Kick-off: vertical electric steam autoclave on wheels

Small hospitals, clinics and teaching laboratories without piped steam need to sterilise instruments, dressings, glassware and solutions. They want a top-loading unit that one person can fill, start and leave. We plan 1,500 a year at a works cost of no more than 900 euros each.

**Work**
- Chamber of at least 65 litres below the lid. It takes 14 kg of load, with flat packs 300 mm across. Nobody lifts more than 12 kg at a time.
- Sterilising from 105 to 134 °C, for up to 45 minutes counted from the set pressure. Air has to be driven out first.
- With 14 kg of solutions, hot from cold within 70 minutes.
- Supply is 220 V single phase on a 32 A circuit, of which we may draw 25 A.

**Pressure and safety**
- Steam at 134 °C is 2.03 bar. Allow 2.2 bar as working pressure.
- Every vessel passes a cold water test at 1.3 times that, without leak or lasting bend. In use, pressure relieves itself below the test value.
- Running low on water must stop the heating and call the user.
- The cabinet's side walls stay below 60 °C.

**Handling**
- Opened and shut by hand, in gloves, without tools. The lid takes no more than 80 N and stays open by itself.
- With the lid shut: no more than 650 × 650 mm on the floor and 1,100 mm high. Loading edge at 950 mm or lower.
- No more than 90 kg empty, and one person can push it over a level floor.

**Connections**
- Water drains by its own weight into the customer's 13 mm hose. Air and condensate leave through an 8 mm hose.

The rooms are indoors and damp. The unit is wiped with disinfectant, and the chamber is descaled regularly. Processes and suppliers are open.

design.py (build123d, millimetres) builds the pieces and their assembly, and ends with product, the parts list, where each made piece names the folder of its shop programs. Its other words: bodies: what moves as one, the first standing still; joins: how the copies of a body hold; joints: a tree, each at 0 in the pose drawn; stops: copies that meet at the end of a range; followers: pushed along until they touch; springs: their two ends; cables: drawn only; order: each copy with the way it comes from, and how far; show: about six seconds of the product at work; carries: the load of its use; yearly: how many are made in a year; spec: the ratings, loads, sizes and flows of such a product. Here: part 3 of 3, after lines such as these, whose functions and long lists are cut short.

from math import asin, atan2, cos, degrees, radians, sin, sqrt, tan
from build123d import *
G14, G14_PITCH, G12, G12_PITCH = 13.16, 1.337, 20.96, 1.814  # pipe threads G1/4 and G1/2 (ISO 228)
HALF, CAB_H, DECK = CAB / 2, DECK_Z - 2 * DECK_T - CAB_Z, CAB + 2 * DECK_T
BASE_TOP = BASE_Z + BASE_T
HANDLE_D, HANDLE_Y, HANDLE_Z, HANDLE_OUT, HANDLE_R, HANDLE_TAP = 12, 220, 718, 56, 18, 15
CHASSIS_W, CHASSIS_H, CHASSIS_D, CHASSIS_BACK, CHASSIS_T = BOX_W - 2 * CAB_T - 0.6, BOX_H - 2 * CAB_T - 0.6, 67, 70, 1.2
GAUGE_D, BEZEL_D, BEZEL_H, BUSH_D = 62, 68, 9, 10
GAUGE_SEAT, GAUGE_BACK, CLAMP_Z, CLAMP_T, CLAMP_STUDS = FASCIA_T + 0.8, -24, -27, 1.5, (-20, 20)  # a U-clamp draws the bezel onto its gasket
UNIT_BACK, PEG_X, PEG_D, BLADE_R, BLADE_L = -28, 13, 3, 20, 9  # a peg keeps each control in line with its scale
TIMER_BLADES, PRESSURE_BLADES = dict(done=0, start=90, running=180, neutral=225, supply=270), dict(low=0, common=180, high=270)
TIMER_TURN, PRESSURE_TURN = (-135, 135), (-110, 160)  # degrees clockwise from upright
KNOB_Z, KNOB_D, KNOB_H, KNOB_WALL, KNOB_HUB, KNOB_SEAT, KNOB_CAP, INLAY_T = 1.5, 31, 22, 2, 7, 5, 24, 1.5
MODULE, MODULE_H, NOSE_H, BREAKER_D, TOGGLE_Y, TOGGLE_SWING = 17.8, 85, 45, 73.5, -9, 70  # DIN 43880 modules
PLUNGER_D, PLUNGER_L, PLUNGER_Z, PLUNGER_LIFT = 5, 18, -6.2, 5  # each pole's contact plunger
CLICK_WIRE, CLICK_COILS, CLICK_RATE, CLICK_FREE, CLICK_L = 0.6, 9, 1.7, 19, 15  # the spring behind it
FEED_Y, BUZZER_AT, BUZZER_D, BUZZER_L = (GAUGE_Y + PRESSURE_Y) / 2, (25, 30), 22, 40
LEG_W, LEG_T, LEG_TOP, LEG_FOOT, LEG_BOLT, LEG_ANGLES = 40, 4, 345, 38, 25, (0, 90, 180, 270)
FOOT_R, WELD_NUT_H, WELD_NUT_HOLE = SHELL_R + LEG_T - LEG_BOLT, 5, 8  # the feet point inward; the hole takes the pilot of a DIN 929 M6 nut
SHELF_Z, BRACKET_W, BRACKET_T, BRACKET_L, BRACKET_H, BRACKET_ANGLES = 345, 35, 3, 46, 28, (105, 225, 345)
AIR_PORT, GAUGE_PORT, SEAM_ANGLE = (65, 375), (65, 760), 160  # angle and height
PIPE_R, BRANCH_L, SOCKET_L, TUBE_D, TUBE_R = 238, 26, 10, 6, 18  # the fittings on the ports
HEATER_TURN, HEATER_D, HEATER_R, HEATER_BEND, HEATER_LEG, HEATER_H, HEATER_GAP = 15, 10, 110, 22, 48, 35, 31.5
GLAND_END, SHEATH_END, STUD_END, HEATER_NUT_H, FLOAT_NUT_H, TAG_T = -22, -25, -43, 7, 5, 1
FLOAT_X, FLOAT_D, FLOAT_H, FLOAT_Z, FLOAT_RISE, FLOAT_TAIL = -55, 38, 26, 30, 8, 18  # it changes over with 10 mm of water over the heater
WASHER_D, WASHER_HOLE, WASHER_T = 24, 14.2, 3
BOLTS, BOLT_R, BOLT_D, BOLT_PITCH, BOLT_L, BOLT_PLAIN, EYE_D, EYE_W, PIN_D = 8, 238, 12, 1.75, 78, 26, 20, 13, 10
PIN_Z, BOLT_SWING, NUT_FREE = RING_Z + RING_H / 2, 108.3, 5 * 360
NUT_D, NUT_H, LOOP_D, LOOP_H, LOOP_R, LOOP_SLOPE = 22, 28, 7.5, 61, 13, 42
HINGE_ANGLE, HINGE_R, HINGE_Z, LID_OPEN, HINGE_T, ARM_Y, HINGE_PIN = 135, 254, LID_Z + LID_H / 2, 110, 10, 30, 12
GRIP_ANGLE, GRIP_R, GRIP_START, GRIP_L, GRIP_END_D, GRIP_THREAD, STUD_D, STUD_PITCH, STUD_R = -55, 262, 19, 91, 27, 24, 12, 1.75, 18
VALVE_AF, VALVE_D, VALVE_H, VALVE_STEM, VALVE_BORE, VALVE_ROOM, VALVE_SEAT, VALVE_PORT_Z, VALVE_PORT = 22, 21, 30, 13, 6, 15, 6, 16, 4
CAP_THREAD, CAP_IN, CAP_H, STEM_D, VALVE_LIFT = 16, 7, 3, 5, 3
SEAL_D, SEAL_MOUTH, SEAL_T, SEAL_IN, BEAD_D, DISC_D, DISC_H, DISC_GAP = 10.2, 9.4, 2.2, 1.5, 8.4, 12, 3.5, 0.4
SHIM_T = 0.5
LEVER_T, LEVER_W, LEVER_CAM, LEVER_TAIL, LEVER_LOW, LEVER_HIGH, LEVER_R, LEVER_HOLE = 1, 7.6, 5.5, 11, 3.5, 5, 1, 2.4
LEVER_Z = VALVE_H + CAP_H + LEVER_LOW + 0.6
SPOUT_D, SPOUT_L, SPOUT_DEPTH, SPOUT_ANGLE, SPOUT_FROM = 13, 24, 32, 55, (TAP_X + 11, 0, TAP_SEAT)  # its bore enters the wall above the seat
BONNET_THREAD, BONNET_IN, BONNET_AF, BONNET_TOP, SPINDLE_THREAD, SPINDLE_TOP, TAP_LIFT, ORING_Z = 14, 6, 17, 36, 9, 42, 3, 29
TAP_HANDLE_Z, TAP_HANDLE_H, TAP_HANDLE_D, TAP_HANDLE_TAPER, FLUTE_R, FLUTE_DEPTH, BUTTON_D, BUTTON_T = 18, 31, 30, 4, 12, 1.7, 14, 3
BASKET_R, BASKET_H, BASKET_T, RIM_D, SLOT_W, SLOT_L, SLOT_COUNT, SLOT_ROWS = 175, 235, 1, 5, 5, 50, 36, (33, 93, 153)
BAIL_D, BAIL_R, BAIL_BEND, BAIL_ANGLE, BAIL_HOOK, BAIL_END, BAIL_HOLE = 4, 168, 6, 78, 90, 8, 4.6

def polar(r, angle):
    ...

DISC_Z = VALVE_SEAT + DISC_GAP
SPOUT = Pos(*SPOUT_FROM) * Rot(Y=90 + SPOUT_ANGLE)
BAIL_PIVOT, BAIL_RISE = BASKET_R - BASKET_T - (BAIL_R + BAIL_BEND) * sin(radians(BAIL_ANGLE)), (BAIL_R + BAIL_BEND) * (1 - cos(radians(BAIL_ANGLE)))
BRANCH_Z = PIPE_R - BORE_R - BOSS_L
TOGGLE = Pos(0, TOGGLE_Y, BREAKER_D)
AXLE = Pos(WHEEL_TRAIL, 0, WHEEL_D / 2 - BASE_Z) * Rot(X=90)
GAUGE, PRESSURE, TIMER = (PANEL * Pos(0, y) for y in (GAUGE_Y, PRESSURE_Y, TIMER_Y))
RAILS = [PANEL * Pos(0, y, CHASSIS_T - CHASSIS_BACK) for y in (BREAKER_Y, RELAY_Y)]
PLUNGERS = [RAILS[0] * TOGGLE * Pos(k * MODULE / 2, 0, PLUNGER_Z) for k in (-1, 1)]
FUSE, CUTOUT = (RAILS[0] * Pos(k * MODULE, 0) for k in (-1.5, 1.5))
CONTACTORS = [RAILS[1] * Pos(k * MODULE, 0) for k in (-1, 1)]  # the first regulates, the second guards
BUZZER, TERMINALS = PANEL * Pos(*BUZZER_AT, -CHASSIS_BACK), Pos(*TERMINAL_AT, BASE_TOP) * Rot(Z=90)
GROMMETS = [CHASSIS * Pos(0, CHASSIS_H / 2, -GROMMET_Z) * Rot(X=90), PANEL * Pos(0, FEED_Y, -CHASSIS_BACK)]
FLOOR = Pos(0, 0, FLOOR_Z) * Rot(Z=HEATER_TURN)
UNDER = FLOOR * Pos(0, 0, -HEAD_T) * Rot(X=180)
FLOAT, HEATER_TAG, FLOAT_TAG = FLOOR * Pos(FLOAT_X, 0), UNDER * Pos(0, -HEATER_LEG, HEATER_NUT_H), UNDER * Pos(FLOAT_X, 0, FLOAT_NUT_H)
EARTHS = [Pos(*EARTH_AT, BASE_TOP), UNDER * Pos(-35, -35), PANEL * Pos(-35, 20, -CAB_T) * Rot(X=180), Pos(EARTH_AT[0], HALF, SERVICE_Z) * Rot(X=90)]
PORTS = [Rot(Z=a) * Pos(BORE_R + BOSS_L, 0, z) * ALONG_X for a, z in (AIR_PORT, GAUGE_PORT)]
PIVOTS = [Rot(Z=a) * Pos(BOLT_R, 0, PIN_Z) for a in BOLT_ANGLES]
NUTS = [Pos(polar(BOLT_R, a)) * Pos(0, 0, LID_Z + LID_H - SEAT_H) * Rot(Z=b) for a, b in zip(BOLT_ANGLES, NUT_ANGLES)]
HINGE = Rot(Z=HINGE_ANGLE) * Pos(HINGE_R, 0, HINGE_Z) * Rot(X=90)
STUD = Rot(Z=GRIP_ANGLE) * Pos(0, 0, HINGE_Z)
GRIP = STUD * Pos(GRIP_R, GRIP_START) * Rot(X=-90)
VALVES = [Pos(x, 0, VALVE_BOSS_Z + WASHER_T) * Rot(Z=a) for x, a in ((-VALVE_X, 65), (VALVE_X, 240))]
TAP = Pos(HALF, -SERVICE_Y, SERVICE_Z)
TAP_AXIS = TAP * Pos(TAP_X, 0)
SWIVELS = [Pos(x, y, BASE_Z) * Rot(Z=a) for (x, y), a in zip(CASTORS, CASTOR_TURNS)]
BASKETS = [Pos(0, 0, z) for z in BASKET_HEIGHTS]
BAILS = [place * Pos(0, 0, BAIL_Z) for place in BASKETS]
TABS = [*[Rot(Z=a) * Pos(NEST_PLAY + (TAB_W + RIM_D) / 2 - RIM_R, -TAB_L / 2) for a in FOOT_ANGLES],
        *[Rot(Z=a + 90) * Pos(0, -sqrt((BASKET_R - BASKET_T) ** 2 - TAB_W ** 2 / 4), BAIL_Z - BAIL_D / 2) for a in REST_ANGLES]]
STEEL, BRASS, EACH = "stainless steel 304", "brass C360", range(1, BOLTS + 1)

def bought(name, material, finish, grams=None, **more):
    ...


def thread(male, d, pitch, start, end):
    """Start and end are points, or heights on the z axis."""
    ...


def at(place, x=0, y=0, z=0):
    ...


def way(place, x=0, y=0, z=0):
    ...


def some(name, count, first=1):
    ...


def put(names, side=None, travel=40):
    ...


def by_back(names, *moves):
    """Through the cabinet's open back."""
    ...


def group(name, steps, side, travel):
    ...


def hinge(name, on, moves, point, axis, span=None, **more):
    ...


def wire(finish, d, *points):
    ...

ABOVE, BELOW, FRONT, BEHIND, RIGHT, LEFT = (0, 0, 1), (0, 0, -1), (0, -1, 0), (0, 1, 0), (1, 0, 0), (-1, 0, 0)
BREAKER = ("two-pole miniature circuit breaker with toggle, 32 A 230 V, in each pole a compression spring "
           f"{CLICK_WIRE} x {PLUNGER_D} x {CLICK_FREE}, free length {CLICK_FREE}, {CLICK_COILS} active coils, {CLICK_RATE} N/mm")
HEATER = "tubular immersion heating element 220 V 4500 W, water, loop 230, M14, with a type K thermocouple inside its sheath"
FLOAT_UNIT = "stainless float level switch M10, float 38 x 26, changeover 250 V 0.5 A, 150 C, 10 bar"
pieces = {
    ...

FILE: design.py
    "Sensing tee": bought("branch tee R1/4, two flare ends 1/4 SAE, brass", "brass", "brass", 80, threads=[thread(True, G14, G14_PITCH, 0, -11)]),
    "Vent outlet": bought("bulkhead elbow M14 x 1.5, tube 6 mm to hose 8 mm, brass", "brass", "brass", 48, threads=[thread(True, 14, 1.5, 0, -11)]),
    "Air trap": bought("thermostatic air vent and steam trap R1/4, tube 6 mm, 6 bar", "brass", "brass", 140, threads=[thread(True, G14, G14_PITCH, 0, -11)]),
    "Rail": bought("DIN rail 35 x 7.5, 104 long", "zinc steel", "zinc steel", 36),
    "Breaker": bought(BREAKER, "PA6-GF30 V0", "white plastic", 200), "Breaker toggle": bought(BREAKER, "PA6-GF30 V0", "black plastic", 4),
    "Breaker plunger": bought(BREAKER, "PA6 V0", "white plastic", 0.4), "Breaker spring": bought(BREAKER, "spring steel", "spring steel", 0.3),
    "Contactor": bought("modular contactor 2-pole 32 A, coil 220 V AC", "PA6-GF30 V0", "light grey plastic", 200),
    "Fuse holder": bought("rail fuse holder with fuse 2 A 250 V", "PA6-GF30 V0", "white plastic", 60),
    "Buzzer": bought("two-tone panel buzzer 22 mm, steady and pulsing, 220 V 4 W, IP65", "PA6-GF30 V0", "black plastic", 25, threads=[thread(True, BUZZER_D, 1, 0, 14)]),
    "Buzzer nut": bought("locknut M22 x 1, nylon", "PA6", "black plastic", 2, threads=[thread(False, BUZZER_D, 1, CHASSIS_T, CHASSIS_T + 7)]),
    "Mains terminals": bought("terminal block L N PE, 6 mm2 41 A, in an IP55 box with membrane entries", "PA6-GF30 V0", "grey plastic", 120),
    "Earth stud": bought("weld stud M5 x 12, ISO 13918 PT, stainless", STEEL, "stainless steel", 2, threads=[thread(True, 5, 0.8, 0.8, 12)]),
    "Earth nut": bought("serrated flange nut DIN 6923 M5, stainless", STEEL, "stainless steel", 2, threads=[thread(False, 5, 0.8, 0, 5)]),
    "Earth lug": bought("ring terminal M5, 4 mm2", "copper", "tin", 0.5),  # each wire has a lug of its own, and one is drawn on each stud
    "Heater earth lug": bought("ring terminal M14, 4 mm2", "copper", "tin", 2.6), "Float earth lug": bought("ring terminal M10, 1.5 mm2", "copper", "tin", 1.5),
    "Weld nut": bought("weld nut DIN929 M6, stainless", STEEL, "stainless steel", 3, threads=[thread(False, 6, 1, 0, WELD_NUT_H)]),
    "Float switch": bought(FLOAT_UNIT, STEEL, "stainless steel", 35, threads=[thread(True, 10, 1.5, 2, -FLOAT_TAIL)]),
    "Float": bought(FLOAT_UNIT, STEEL, "stainless steel", 16), "Float washer": bought("hard aramid fibre washer for steam, 10 x 17 x 2", "aramid fibre", "#b01c2c plastic", 0.5),
    "Overheat cut-out": bought("rail thermal cut-out for a type K thermocouple, 250 C, hand reset, 220 V, changeover 5 A", "PA6-GF30 V0", "light grey plastic", 80),
    "Heater": bought(HEATER, "stainless steel 316", "stainless steel", 380),
    "Heater glands": bought(HEATER, "brass", "brass", 50, threads=[thread(True, 14, 1.5, (0, y, WASHER_T), (0, y, GLAND_END)) for y in (-HEATER_LEG, HEATER_LEG)]),
    "Insulation": bought("glass wool insulation blanket 15 mm, foil faced", "glass wool felt", "aluminium", 450),
    "Band": bought("stainless band clamp 8 x 1400", STEEL, "stainless steel", 28, flexible=True),
}

FEET_OF, RESTS_OF = ({k: some("Basket tab", count, first + (k - 1) * len(TABS)) for k in (1, 2)} for count, first in ((4, 1), (2, 5)))
bodies = {
    "frame": ["Base-1"],
    "lid": ["Lid ring-1", "Lid dome-1", "Lid cover-1", "Lid gasket-1", "Grip stud-1", "Grip-1", *some("Lid lug", BOLTS), *some("Hinge arm", 2), *some("Port boss", 2, 3),
            *some("Sealing washer", 2, 3), *some("Valve body", 2), *some("Valve cap", 2), *some("Valve spring", 2)],
    **{f"bolt {k}": [f"Swing bolt-{k}"] for k in EACH}, **{f"nut {k}": [f"Loop nut-{k}", f"Loop sleeve-{k}"] for k in EACH},
    **{f"spindle {k}": [f"Valve spindle-{k}", f"Seal disc-{k}", f"Valve shim-{k}", f"Lever pin-{k}"] for k in (1, 2)}, **{f"lever {k}": [f"Valve lever-{k}"] for k in (1, 2)},
    **{f"basket {k}": [f"Basket wall-{k}", f"Basket floor-{k}", f"Basket rim-{k}", *FEET_OF[k], *RESTS_OF[k]] for k in (1, 2)}, **{f"bail {k}": [f"Bail-{k}"] for k in (1, 2)},
    **{f"castor {k}": [f"Castor fork-{k}"] for k in range(1, 5)}, **{f"wheel {k}": [f"Castor wheel-{k}"] for k in range(1, 5)},
    "tap": ["Tap spindle-1", "Seal disc-3", "Tap O-ring-1", "Tap handle-1", "Tap washer-1", "Tap screw-1", "Tap button-1"],
    "pressure knob": ["Pressure shaft-1", "Pressure knob-1", "Knob cap-1", "Knob screw-1"], "timer knob": ["Timer shaft-1", "Timer knob-1", "Knob screw-2"],
    "toggle": ["Breaker toggle-1"], "pointer": ["Gauge pointer-1"], "float": ["Float-1"], **{f"plunger {k}": [f"Breaker plunger-{k}"] for k in (1, 2)},
}

joins = [  # seams are TIG welded; laps, skirts, tabs and handle plates are spot welded, studs and nuts stud or projection welded
    *[[a, b, "weld"] for a, others in {
        "Base-1": ["Cabinet front-1", "Cabinet side-1", "Earth stud-1"], "Cabinet front-1": ["Cabinet side-1", "Chassis-1", *some("Handle plate", 2)],
        "Shell-1": ["Bottom-1", "Vessel ring-1", *some("Leg", 4), *some("Shelf bracket", 3), *some("Port boss", 2)],
        **{f"Leg-{k}": [f"Weld nut-{k}"] for k in range(1, 5)},
        "Bottom-1": ["Drain outlet-1", "Earth stud-2"], "Deck-1": ["Cabinet front-1", "Cabinet side-1"],
        "Vessel ring-1": [*some("Fork", BOLTS), *some("Hinge cheek", 2)], "Stop pin-1": some("Hinge cheek", 2),
        "Earth stud-3": ["Control box-1"], "Back panel-1": ["Earth stud-4"],
        "Lid ring-1": ["Lid dome-1", "Grip stud-1", *some("Lid lug", BOLTS), *some("Hinge arm", 2)], "Lid dome-1": some("Port boss", 2, 3),
        **{f"Basket wall-{k}": [f"Basket floor-{k}", f"Basket rim-{k}", *RESTS_OF[k]] for k in (1, 2)},
        **{f"Basket floor-{k}": FEET_OF[k] for k in (1, 2)}}.items() for b in others],
    *[[f"Pivot pin-{k}", f"Fork-{k}", "stake"] for k in EACH],
    *[[f"{name}-{k}", f"Valve spindle-{k}", "press"] for name in ("Seal disc", "Lever pin") for k in (1, 2)],
    *[[f"Loop sleeve-{k}", f"Loop nut-{k}", "press"] for k in EACH],  # the stretched tape grips the loop
    ["Lid cover-1", "Lid ring-1", "glue"], ["Hot sign-1", "Deck-1", "glue"],
    ["Lid gasket-1", "Lid ring-1", "press"], ["Seal disc-3", "Tap spindle-1", "press"], ["Tap button-1", "Tap handle-1", "press"],
    ["Fascia-1", "Control box-1", "glue"], ["Knob cap-1", "Pressure knob-1", "glue"], ["Deck seal-1", "Deck-1", "glue"], ["Box seal-1", "Control box-1", "glue"],
    ["Vent tube-1", "Air trap-1", "crimp"], ["Vent tube-1", "Vent outlet-1", "crimp"],  # olives, squeezed by their nuts
    *[[name, f"Rail-{k}", "snap"] for name, k in (("Breaker-1", 1), ("Fuse holder-1", 1), ("Overheat cut-out-1", 1), ("Contactor-1", 2), ("Contactor-2", 2))],
    *[[band, "Insulation-1", "tie"] for band in some("Band", 2)],  # band clamps round the blanket
    ["Stand-1", "Shelf bracket-1", "rests"], ["Stand-1", "Shelf bracket-2", "rests"], ["Stand-1", "Shelf bracket-3", "rests"],
]

LOOSENED, SWUNG = {f"nut {k}": NUT_FREE for k in EACH}, {f"swing {k}": BOLT_SWING for k in EACH}
OPENED = {**LOOSENED, **SWUNG, "lid": LID_OPEN}
BASKET_OUT = [1120, 1120 + BAIL_R]  # clear of the open lid
joints = [
    *[hinge(f"swing {k}", "frame", f"bolt {k}", at(p), way(p, y=1), [0, BOLT_SWING], after={f"nut {k}": NUT_FREE}, holds_by="hand") for k, p in zip(EACH, PIVOTS)],
    *[{"name": f"nut {k}", "type": "screw", "on": f"bolt {k}", "moves": f"nut {k}", "at": at(p), "axis": ABOVE, "pitch": BOLT_PITCH, "range": [0, 7560], "comes_out": True}
      for k, p in zip(EACH, NUTS)],
    hinge("lid", "frame", "lid", at(HINGE), way(HINGE, z=-1), [0, LID_OPEN], after={**LOOSENED, **SWUNG}, holds_by="hand"),  # the pin also rises 1.5 mm in its slots as the gasket relaxes
    *[{"name": name, "type": "slide", "on": "lid", "moves": f"spindle {k}", "at": at(p), "axis": ABOVE, "range": [0, VALVE_LIFT]} for k, name, p in zip((1, 2), ("safety", "vent"), VALVES)],
    *[hinge(name + " lever", f"spindle {k}", f"lever {k}", at(p, z=LEVER_Z), way(p, y=-1), [-15, 90], holds_by=[f"Valve lever-{k}", f"Valve cap-{k}"])
      for k, name, p in zip((1, 2), ("safety", "vent"), VALVES)],
    # The upper basket nests in the lower, and each is lifted straight out by its bail
    *[{"name": f"basket {k}", "type": "slide", "on": "frame", "moves": f"basket {k}", "at": at(p), "axis": ABOVE, "range": [0, out], "loose": True,
       "after": {**OPENED, f"bail {k}": 90, **({"basket 2": BASKET_OUT[1]} if k == 1 else {})}} for k, p, out in zip((1, 2), BASKETS, BASKET_OUT)],
    *[hinge(f"bail {k}", f"basket {k}", f"bail {k}", at(p), FRONT, [0, 180], holds_by="hand",
            after={**OPENED, **({"basket 2": BASKET_OUT[1]} if k == 1 else {})}) for k, p in zip((1, 2), BAILS)],
    {"name": "tap", "type": "screw", "on": "frame", "moves": "tap", "at": at(TAP_AXIS), "axis": ABOVE, "pitch": 1, "range": [0, 360 * TAP_LIFT]},
    hinge("pressure", "frame", "pressure knob", at(PRESSURE), BEHIND, PRESSURE_TURN, holds_by=["Pressure shaft-1", "Pressure switch-1"]),
    hinge("timer", "frame", "timer knob", at(TIMER), BEHIND, TIMER_TURN, holds_by=["Timer shaft-1", "Timer-1"]),
    hinge("breaker", "frame", "toggle", at(RAILS[0] * TOGGLE), LEFT, [0, TOGGLE_SWING], holds_by=["Breaker toggle-1", "Breaker plunger-1"]),
    *[{"name": f"pole {k}", "type": "slide", "on": "frame", "moves": f"plunger {k}", "at": at(p), "axis": BEHIND, "range": [0, PLUNGER_LIFT]} for k, p in enumerate(PLUNGERS, 1)],
    {"name": "float", "type": "slide", "on": "frame", "moves": "float", "at": at(FLOAT), "axis": ABOVE, "range": [0, FLOAT_RISE], "holds_by": "load"},
    hinge("gauge", "frame", "pointer", at(GAUGE), BEHIND, [0, 270], holds_by="load"),
    *[hinge(f"swivel {k}", "frame", f"castor {k}", at(p), ABOVE) for k, p in enumerate(SWIVELS, 1)],
    *[hinge(f"wheel {k}", f"castor {k}", f"wheel {k}", at(p * AXLE), way(p, y=1)) for k, p in enumerate(SWIVELS, 1)],
]

stops = [
    *[{"joint": f"swing {k}", "at": end, "between": [f"Swing bolt-{k}", other]} for k in EACH for end, other in ((0, f"Lid lug-{k}"), (BOLT_SWING, "Deck-1"))],
    *[{"joint": f"nut {k}", "at": 0, "between": [f"Loop nut-{k}", f"Lid lug-{k}"]} for k in EACH],
    {"joint": "lid", "at": 0, "between": ["Lid gasket-1", "Vessel ring-1"]}, {"joint": "lid", "at": LID_OPEN, "between": ["Hinge arm-1", "Stop pin-1"]},
    *[{"joint": name, "at": end, "between": [f"{a}-{k}", f"{b}-{k}"]} for k, name in ((1, "safety"), (2, "vent"))
      for end, a, b in ((0, "Seal disc", "Valve body"), (VALVE_LIFT, "Valve spindle", "Valve cap"))],
    *[{"joint": f"bail {k}", "at": end, "between": [f"Bail-{k}", rest]} for k in (1, 2) for end, rest in zip((0, 180), RESTS_OF[k])],
    {"joint": "tap", "at": 0, "between": ["Seal disc-3", "Tap body-1"]}, {"joint": "tap", "at": 360 * TAP_LIFT, "between": ["Tap spindle-1", "Tap bonnet-1"]},
    *[{"joint": "breaker", "at": end, "between": ["Breaker toggle-1", "Breaker-1"]} for end in (0, TOGGLE_SWING)],
]

order = [
    put("Base-1"), put("Earth stud-1", ABOVE), put("Cabinet front-1", (1, -1, 0), 60), put("Cabinet side-1", LEFT), put(some("Handle plate", 2), LEFT),
    put("Deck-1", ABOVE), put("Deck seal-1", ABOVE), put("Hot sign-1", ABOVE),
    *[put([f"Castor head-{k}", f"Castor fork-{k}", f"Castor wheel-{k}"], BELOW, 80) for k in range(1, 5)], put(some("Castor nut", 4), ABOVE),
    put("Push handle-1", RIGHT), put(some("Lock washer", 2), LEFT), put(some("Handle screw", 2), LEFT), put("Chassis-1", FRONT, 80),
    put("Rating plate-1", FRONT), put(some("Plate rivet", 4), FRONT), put("Cable gland-1", RIGHT), put("Gland nut-1", LEFT), put("Grommet-1", BELOW),
    put(["Grommet-2", "Buzzer-1"], BEHIND, 50), put("Buzzer nut-1", FRONT, 80), put("Earth lug-1", ABOVE), put("Earth nut-1", ABOVE),
    *group("breaker rail", [put("Rail-1"), put(["Breaker-1", "Breaker toggle-1", *some("Breaker plunger", 2), *some("Breaker spring", 2)], FRONT),
                            put(["Fuse holder-1", "Overheat cut-out-1"], FRONT)], FRONT, 90),
    *group("relay rail", [put("Rail-2"), *[put(name, FRONT) for name in some("Contactor", 2)]], FRONT, 90), put(some("Rail screw", 4), FRONT, 90),
    by_back("Mains terminals-1", (0, 0, 60), (-60, 0, 0)), by_back(some("Terminal screw", 2), (0, 0, 60)), put(some("Terminal nut", 2), BELOW),
    *group("tap", [
        put("Tap body-1"), put("Tap flange-1", LEFT), put("Bonnet ring-1", ABOVE),
        *group("headwork", [put("Tap spindle-1"), put("Seal disc-3", BELOW), put("Tap O-ring-1", ABOVE), put("Tap bonnet-1", ABOVE)], ABOVE, 40),
        *[put(f"Tap {name}-1", ABOVE) for name in ("handle", "washer", "screw", "button")]], RIGHT, 40),
    by_back("Tap backnut-1", (-100, 0, 0)), put("Drain hose-1", LEFT),  # its upper nut is run onto the vessel through the open back
    *group("vessel", [
        put("Shell-1"), *[put(f"Shelf bracket-{k}", tuple(polar(-1, a))) for k, a in enumerate(BRACKET_ANGLES, 1)], put("Vessel ring-1", ABOVE),
        *group("bottom", [put("Bottom-1"), put(["Drain outlet-1", "Earth stud-2"], BELOW)], BELOW, 60),
        *[put(f"Fork-{k}", way(p, x=1)) for k, p in zip(EACH, PIVOTS)],
        *group("hinge", [put("Stop pin-1"), put("Hinge cheek-1", way(HINGE, z=1)), put("Hinge cheek-2", way(HINGE, z=-1))], way(HINGE, x=1), 40),
        *[step for k, p in zip(EACH, PIVOTS) for step in (put(f"Swing bolt-{k}", ABOVE), put(f"Pivot pin-{k}", way(p, y=(-1) ** k), 55))],
        *[put(f"Port boss-{k}", way(p, z=1)) for k, p in enumerate(PORTS, 1)],
        *[step for k, a in enumerate(LEG_ANGLES, 1) for step in group(f"leg {k}", [put(f"Leg-{k}"), put(f"Weld nut-{k}", ABOVE)], tuple(polar(1, a)), 40)],
        put(some("Sealing washer", 2), ABOVE, 700), put(["Heater-1", "Heater glands-1"], ABOVE, 720), put(some("Heater nut", 2), BELOW),
        put("Float washer-1", ABOVE, 700), put(["Float switch-1", "Float-1"], ABOVE, 700), put("Float nut-1", BELOW),
        put(["Heater earth lug-1", "Float earth lug-1", "Earth lug-2"], BELOW), put(["Heater nut-3", "Float nut-2", "Earth nut-2"], BELOW),
        {"put": ["Insulation-1"], "in_place": "wound"}, {"put": some("Band", 2), "in_place": "tied"},
    ], ABOVE, 760), put(some("Lock washer", 4, 3), BELOW), put(some("Leg screw", 4), BELOW),
    put(["Air trap-1", "Sensing tee-1"], way(PORTS[0], z=1), 80), {"put": ["Vent tube-1"], "path": [(0, 0, -15), (30, 0, 0), (0, 60, 0)]},
    by_back("Vent nut-1", (0, 0, 30), (30, 0, 0)), put("Vent outlet-1", LEFT),
    *group("control box", [
        put("Control box-1"), put("Earth stud-3", BEHIND), put("Earth lug-3", BEHIND), put("Earth nut-3", BEHIND), put("Box seal-1", BEHIND), put("Fascia-1", FRONT),
        put("Gauge gasket-1", FRONT), put(["Gauge case-1", "Gauge dial-1", "Gauge pointer-1", "Gauge window-1"], FRONT, 60), put("Gauge clamp-1", BEHIND), put(some("Gauge nut", 2), BEHIND),
        put(["Pressure switch-1", "Pressure shaft-1"], BEHIND, 60), put(["Timer-1", "Timer shaft-1"], BEHIND, 60), put(some("Bush nut", 2), FRONT),
        put(["Pressure knob-1", "Timer knob-1"], FRONT), put(some("Knob screw", 2), BELOW, 15), put("Knob cap-1", FRONT)], FRONT, 100),
    put(some("Box screw", 3), RIGHT, 15), put(some("Box screw", 3, 4), LEFT, 15), put("Box screw-7", ABOVE, 15), put("Box screw-8", BELOW, 15),
    *group("back", [put("Back panel-1"), put("Earth stud-4", FRONT), put("Earth lug-4", FRONT), put("Earth nut-4", FRONT)], BEHIND, 40),
    put(some("Back screw", 6), BEHIND), put("Stand-1", ABOVE, 600),
    *[step for k in (1, 2) for step in group(f"basket {k}", [
        put(f"Basket wall-{k}"), put(f"Basket floor-{k}", BELOW), put(FEET_OF[k], BELOW), put(RESTS_OF[k], ABOVE, 60), put(f"Basket rim-{k}", ABOVE),
        put(f"Bail-{k}", ABOVE, 80)], ABOVE, 600)],
    *group("lid", [
        put("Lid ring-1"), put("Lid dome-1", ABOVE), put(some("Port boss", 2, 3), ABOVE), *[put(f"Lid lug-{k}", way(p, x=1)) for k, p in zip(EACH, PIVOTS)],
        put(some("Hinge arm", 2), way(HINGE, x=1)), put("Grip stud-1", way(STUD, x=1)), put("Grip-1", way(GRIP, z=1)), put("Lid gasket-1", BELOW), put(some("Sealing washer", 2, 3), ABOVE),
        *[step for k, p in enumerate(VALVES, 1) for step in group(f"valve {k}", [
            put(f"Valve spindle-{k}"), put(f"Seal disc-{k}", BELOW), put(f"Valve shim-{k}", ABOVE), put(f"Valve body-{k}", BELOW), put(f"Valve spring-{k}", ABOVE),
            put(f"Valve cap-{k}", ABOVE), put(f"Valve lever-{k}", ABOVE), put(f"Lever pin-{k}", way(p, y=1))], ABOVE, 40)]], ABOVE, 100),
    put("Hinge pin-1", way(HINGE, z=1), 120), put(some("Hinge clip", 2), way(HINGE, x=1)),     put("Lid cover-1", ABOVE, 60),  # glued on after the water test, with the bolts swung out
    *[step for k in EACH for step in group(f"nut {k}", [put(f"Loop nut-{k}"), {"put": [f"Loop sleeve-{k}"], "in_place": "wound"}], ABOVE, 50)],
]


def terminal(place, x, side, back=30):
    """A screw terminal on the upper (1) or lower (-1) end of a rail module."""
    return at(place, x, side * MODULE_H / 2, back)


def blade(unit, angle):
    return at(unit * Rot(Z=angle), BLADE_R, 0, UNIT_BACK - BLADE_L)


def beside(rail, x, heading, back=23):
    """Up or down the chassis past the modules of one rail."""
    return [(at(rail, x, heading[2] * y, back), heading) for y in (-40, 40)]


def through_grommet(k, heading):
    """Down through the grommet in the chassis floor and out under the vessel; or the other way."""
    x, y, z = at(GROMMETS[0], *polar(5 if k < 8 else 0, 45 * k))
    run = [((x, y, z), heading), ((x - 35, y + 45, BASE_TOP + 15 + 3 * k), (-1, 0.5, 0) if heading == BELOW else (1, -0.5, 0))]
    return run if heading == BELOW else run[::-1]


def capillary(s, end):
    """From one side of the tee round the vessel, through the chassis's back and one slack turn, to an instrument."""
    height = GAUGE_PORT[1] - 45 - 8 * s
    points = [(at(PORTS[1], 0, s * BRANCH_L, BRANCH_Z), way(PORTS[1], y=s)), (at(PORTS[1], 25, s * 50, BRANCH_Z - 5), BELOW),
              *[(at(Rot(Z=a), PIPE_R - 3, 0, height), way(Rot(Z=a), y=-1)) for a in (55 + 12 * s, 10, -25)], (at(GROMMETS[1], 2 * s), FRONT),
              *[(at(GROMMETS[1] * Rot(Z=90 * k), 40 * s, 0, 12 + 2 * k), way(GROMMETS[1] * Rot(Z=90 * k), y=s)) for k in range(5)], (end, FRONT)]
    return {**wire("", 2.5, *points), "finish": "copper"}


POLE, (REGULATOR, GUARD) = MODULE / 2, CONTACTORS
CLOCK, SWITCH = ({name: blade(unit, a) for name, a in blades.items()} for unit, blades in ((TIMER, TIMER_BLADES), (PRESSURE, PRESSURE_BLADES)))
END_TONE, ALARM_TONE, BUZZER_NEUTRAL = (at(BUZZER * Rot(Z=a), 6, 0, BUZZER_L) for a in (90, 330, 210))
LEVEL_COMMON, LEVEL_GOOD, LEVEL_LOW = (at(FLOAT * Rot(Z=a), 2, 0, -FLOAT_TAIL) for a in (0, 120, 240))
NEUTRAL, TRIPPED = terminal(RAILS[0], -POLE, 1, 40), terminal(CUTOUT, 6, -1)
# The site's supply is wired through the gland to the mains terminals.
cables = [  # silicone wire, 4 mm2 to the heater and 0.75 mm2 in the coil circuit
    # Heater: terminals, breaker, and both contactors in series
    *[cable for k, (colour, s) in enumerate((("brown", 1), ("blue", -1))) for cable in (
        wire(colour, 4, (terminal(RAILS[0], s * POLE, -1), BELOW), *through_grommet(2 * k, BELOW), ((110, 20, BASE_TOP + 25 + 5 * k), BEHIND), (at(TERMINALS, 8 * k - 8, 36, 22), RIGHT)),
        wire(colour, 4, (terminal(RAILS[0], s * POLE, 1), ABOVE), (terminal(GUARD, s * POLE, -1), ABOVE)),
        wire(colour, 4, (terminal(GUARD, s * POLE, 1, 30 - 5 * k), ABOVE), (terminal(REGULATOR, s * POLE, 1, 30 - 5 * k), BELOW)),
        wire(colour, 4, (terminal(REGULATOR, s * POLE, -1), BELOW), *beside(RAILS[0], -42 - 5 * k, BELOW), *through_grommet(4 + 2 * k, BELOW),
             (at(FLOOR, -25, -20 - 25 * s, STUD_END - 55), way(FLOOR, y=1)), (at(FLOOR, 0, -s * HEATER_LEG, STUD_END), ABOVE)))],
    # The timer is fed through fuse, cut-out and float. Either guard drops both contactors, clears the timer and sounds the pulsing alarm
    wire("brown", 2, (terminal(RAILS[0], POLE, 1, 40), ABOVE), (terminal(FUSE, 0, 1), BELOW)),
    wire("red", 2, (terminal(FUSE, 0, -1, 40), BELOW), (terminal(CUTOUT, -6, -1, 40), ABOVE)),
    wire("red", 2, (terminal(CUTOUT, 0, -1), BELOW), *through_grommet(1, BELOW), (LEVEL_COMMON, ABOVE)),
    wire("red", 2, (LEVEL_GOOD, BELOW), *through_grommet(3, ABOVE), *beside(RAILS[0], 50, ABOVE), *beside(RAILS[1], 50, ABOVE), (at(BUZZER, 20, 25, 15), ABOVE), (CLOCK["supply"], FRONT)),
    wire("orange", 2, (LEVEL_LOW, BELOW), *through_grommet(5, ABOVE), (TRIPPED, ABOVE)),
    wire("orange", 2, (TRIPPED, BELOW), *beside(RAILS[0], 45, ABOVE, 45), *beside(RAILS[1], 45, ABOVE, 50), (ALARM_TONE, BEHIND)),
    wire("white", 2.5, (at(FLOOR, 4, -HEATER_LEG, SHEATH_END - 3), way(FLOOR, x=1)), *through_grommet(7, ABOVE), (terminal(CUTOUT, 0, -1, 15), ABOVE)),  # the thermocouple's twin lead
    # Both coils are fed until the time is up. The count starts when the set pressure is first reached, and ends in the steady tone
    wire("red", 2, (CLOCK["running"], BEHIND), (at(TIMER, -10, -45, -45), BELOW), (terminal(GUARD, 0, 1, 44), BELOW)),
    wire("red", 2, (CLOCK["running"], BEHIND), (SWITCH["common"], FRONT)),
    wire("red", 2, (SWITCH["low"], BEHIND), (at(TIMER, 0, 0, -55), BELOW), (terminal(REGULATOR, 0, 1, 44), BELOW)),
    wire("red", 2, (SWITCH["high"], BEHIND), (CLOCK["start"], FRONT)),
    wire("red", 2, (CLOCK["done"], BEHIND), (at(BUZZER, 5, 25, BUZZER_L), FRONT), (END_TONE, BEHIND)),
    wire("blue", 2, (NEUTRAL, ABOVE), (terminal(CUTOUT, 0, 1, 44), BELOW)),
    *[wire("blue", 2, (NEUTRAL, ABOVE), (terminal(p, 0, -1, 44), ABOVE)) for p in CONTACTORS],
    wire("blue", 2, (NEUTRAL, ABOVE), *beside(RAILS[1], -44, ABOVE, 45), (BUZZER_NEUTRAL, BEHIND)),
    wire("blue", 2, (BUZZER_NEUTRAL, FRONT), (at(BUZZER, -25, 22, BUZZER_L - 5), BEHIND), (CLOCK["neutral"], FRONT)),
    # Earth; the lugs of heater and float are locked between two nuts, metal to metal
    wire("green", 4, (at(TERMINALS, 8, 36, 22), LEFT), (at(EARTHS[0], 0, -5, 1.5), (0, 1, -0.5))),
    wire("green", 4, (at(EARTHS[0], -5, 0, 1.5), (-1, 0, 0.5)), (at(EARTHS[1], 0, -5, 1.5), ABOVE)),
    wire("green", 4, (at(EARTHS[1], 5, 0, 1.5), way(UNDER, 1, 0, 0.5)), (at(HEATER_TAG, -12, 0, TAG_T / 2), way(UNDER, x=1))),
    wire("green", 3, (at(EARTHS[1], 0, 5, 1.5), way(UNDER, 0, 1, 0.5)), (at(FLOAT_TAG, 0, -9, TAG_T / 2), way(UNDER, y=1))),
    wire("green", 3, (at(EARTHS[2], 0, 5, 1.5), (0, 0.5, -1)), *beside(RAILS[1], -53, BELOW), *beside(RAILS[0], -53, BELOW), *through_grommet(8, BELOW),
         ((90, 20, BASE_TOP + 15), BEHIND), (at(EARTHS[0], -3.5, -3.5, 1.5), (1, 1, -0.5))),

    wire("green", 3, (at(EARTHS[3], -5, 0, 1.5), (-1, -0.5, 0)), ((60, 190, BASE_TOP + 15), FRONT), (at(EARTHS[0], 0, 5, 1.5), (0, -1, -0.5))),
    # The instruments' own capillaries: their only joints are at the tee, outside the mains compartment
    capillary(1, at(GAUGE, 0, GAUGE_D / 4, CLAMP_Z - 5)), capillary(-1, at(PRESSURE, z=UNIT_BACK - BLADE_L)),
]

CHAMBER, WORKING_BAR = (0, 0, SHELF_Z - 25), 2.2


def act(name, joint, curve, grip, point, by, source="worked"):
    return {"act": name, "joint": joint, "from": curve[0][0], "to": curve[-1][0], "grip": grip, "at": point, "hold": "Base-1", "by": by, "curve": curve, "source": source}


USUAL = "usual values for such a unit, not measured"
SEATED = [["Loop nut-7", "Lid lug-7"], ["Lid gasket-1", "Vessel ring-1"], "thread friction"]
spec = {
    "size": [578, 553, 957], "grams": 79000, "volts": 220, "watts": 4500, "bar": WORKING_BAR, "range_c": [5, 134], "hot": {"Heater-1": 150},
    "wetted": ["Shell-1", "Bottom-1", "Vessel ring-1", "Lid dome-1", "Lid ring-1", "Lid gasket-1", "Heater-1", "Heater glands-1", "Float switch-1", "Float-1",
               "Float washer-1", "Stand-1", *some("Sealing washer", 4), *some("Port boss", 4), *some("Shelf bracket", 3), *bodies["basket 1"], *bodies["basket 2"], *some("Bail", 2),
               "Drain outlet-1", "Drain hose-1", "Tap body-1", "Tap bonnet-1", "Bonnet ring-1", "Tap spindle-1", "Tap O-ring-1", *some("Seal disc", 3),
               "Air trap-1", "Vent tube-1", "Vent outlet-1", "Sensing tee-1", *[f"Valve {name}-{k}" for name in ("body", "cap", "spindle", "shim", "spring") for k in (1, 2)]],
    "meets": ["water", "autoclave"], "mates": [["Drain outlet-1", "G1/2"], ["Port boss-3", "G1/4"]],
    "loads": [{"in": "Shell-1", "bar": WORKING_BAR}, *[{"on": "Push handle-1", "newtons": 200, "way": side, "at": (HALF + HANDLE_OUT, 0, HANDLE_Z)} for side in (LEFT, BELOW)]],
    "flows": [{"of": "water", "bar": WORKING_BAR, "in": CHAMBER, "out": at(TAP * SPOUT, z=SPOUT_L - 2), "open": {"tap": 360 * TAP_LIFT}, "shut": {"tap": 0}, "bore": 5},
              {"of": "steam", "bar": WORKING_BAR, "in": CHAMBER, "out": at(VALVES[1], VALVE_D / 2 - 1, 0, VALVE_PORT_Z), "open": {"vent lever": 90}, "shut": {"vent lever": 0}, "bore": 3}],
    "acts": [
        act("open vent", "vent lever", [[0, 0], [8, 7], [35, 6], [60, 2], [80, -1], [90, 2]], "Valve lever-2", at(VALVES[1], LEVER_TAIL - 1, 0, LEVER_Z), ["Valve spring-2", ["Valve lever-2", "Valve cap-2"]]),
        act("loosen loop nut", "nut 7", [[0, 2800], [150, 1200], [310, 60], [NUT_FREE, 40]], "Loop sleeve-7", at(NUTS[6], z=LOOP_H), SEATED),
        act("swing bolt out", "swing 7", [[0, 0.1], [45, -0.7], [90, -1], [BOLT_SWING, -0.9]], "Loop sleeve-7", at(NUTS[6], z=LOOP_H), ["weight"]),
        act("open lid", "lid", [[0, 60], [45, 39], [86, 0], [LID_OPEN, -24]], "Grip-1", at(GRIP, z=GRIP_L / 2), ["weight"]),
        act("raise bail", "bail 2", [[0, 0.3], [60, 0.15], [90, 0]], "Bail-2", at(BAILS[1], BAIL_RISE), ["weight"]),
        act("lift", "basket 2", [[0, 29], [BASKET_H + 50, 29]], "Bail-2", at(BAILS[1], BAIL_RISE), ["weight"]),  # empty; its rated load adds 80 N
        act("shut lid", "lid", [[LID_OPEN, 24], [86, 0], [45, -39], [0, -60]], "Grip-1", at(GRIP, z=GRIP_L / 2), ["weight"]),
        act("tighten loop nut", "nut 7", [[NUT_FREE, 40], [310, 60], [150, 1500], [0, 3500]], "Loop sleeve-7", at(NUTS[6], z=LOOP_H), SEATED),
        act("set pressure", "pressure", [[PRESSURE_TURN[0], 60], [PRESSURE_TURN[1], 150]], "Pressure knob-1", at(PRESSURE, z=KNOB_H - 5), ["bought pressure switch spring"], USUAL),
        act("set timer", "timer", [[TIMER_TURN[0], 20], [TIMER_TURN[1], 20]], "Timer knob-1", at(TIMER, z=KNOB_H - 5), ["bought timer's friction"], USUAL),
        act("switch on", "breaker", [[0, 4], [20, 9], [30, 13], [43, 20], [56, 0], [65, -12], [TOGGLE_SWING, -9]], "Breaker toggle-1", at(RAILS[0] * TOGGLE * Rot(X=TOGGLE_SWING / 2), z=13),
            [*some("Breaker spring", 2), *[[plunger, "Breaker toggle-1"] for plunger in some("Breaker plunger", 2)]]),
        act("open drain tap", "tap", [[0, 400], [110, 40], [360 * TAP_LIFT, 40]], "Tap handle-1", at(TAP_AXIS, z=TAP_HANDLE_Z + TAP_HANDLE_H / 2), [["Seal disc-3", "Tap body-1"], ["Tap O-ring-1", "Tap bonnet-1"]]),
    ],
}

product = {
    "name": "Vertical electric steam autoclave, 75 L", "yearly": 1500,
    "pieces": pieces, "bodies": bodies, "joins": joins, "joints": joints, "stops": stops, "order": order, "cables": cables, "spec": spec,
    "carries": [{"on": ["Basket floor-1"], "newtons": 80}, {"on": ["Basket floor-2"], "newtons": 80}],
    "followers": [*[{"joint": name, "between": [f"Valve lever-{k}", f"Valve cap-{k}"], "toward": -1} for k, name in ((1, "safety"), (2, "vent"))],
                  *[{"joint": f"pole {k}", "between": [f"Breaker plunger-{k}", "Breaker toggle-1"], "toward": -1} for k in (1, 2)]],
    "springs": [*[{"copy": f"Valve spring-{k}", "from": [f"spindle {k}", at(p, z=DISC_Z + DISC_H + SHIM_T)], "to": ["lid", at(p, z=VALVE_H - CAP_IN)]} for k, p in enumerate(VALVES, 1)],
                *[{"copy": f"Breaker spring-{k}", "from": ["frame", at(p, z=-PLUNGER_L - CLICK_L)], "to": [f"plunger {k}", at(p, z=-PLUNGER_L)]} for k, p in enumerate(PLUNGERS, 1)]],
    "show": [
        {"move": {"float": FLOAT_RISE, "breaker": TOGGLE_SWING, "pressure": PRESSURE_TURN[1], "timer": 90}, "seconds": 0.7}, {"move": {"gauge": 145}, "seconds": 0.7},
        {"move": {"breaker": 0, "vent lever": 90, "gauge": 0}, "seconds": 0.8}, {"move": LOOSENED, "seconds": 1}, {"move": SWUNG, "seconds": 0.7},
        {"move": {"lid": LID_OPEN}, "seconds": 1.2}, {"move": {"bail 2": 90}, "seconds": 0.4}, {"move": {"basket 2": 200}, "seconds": 0.8}],
}
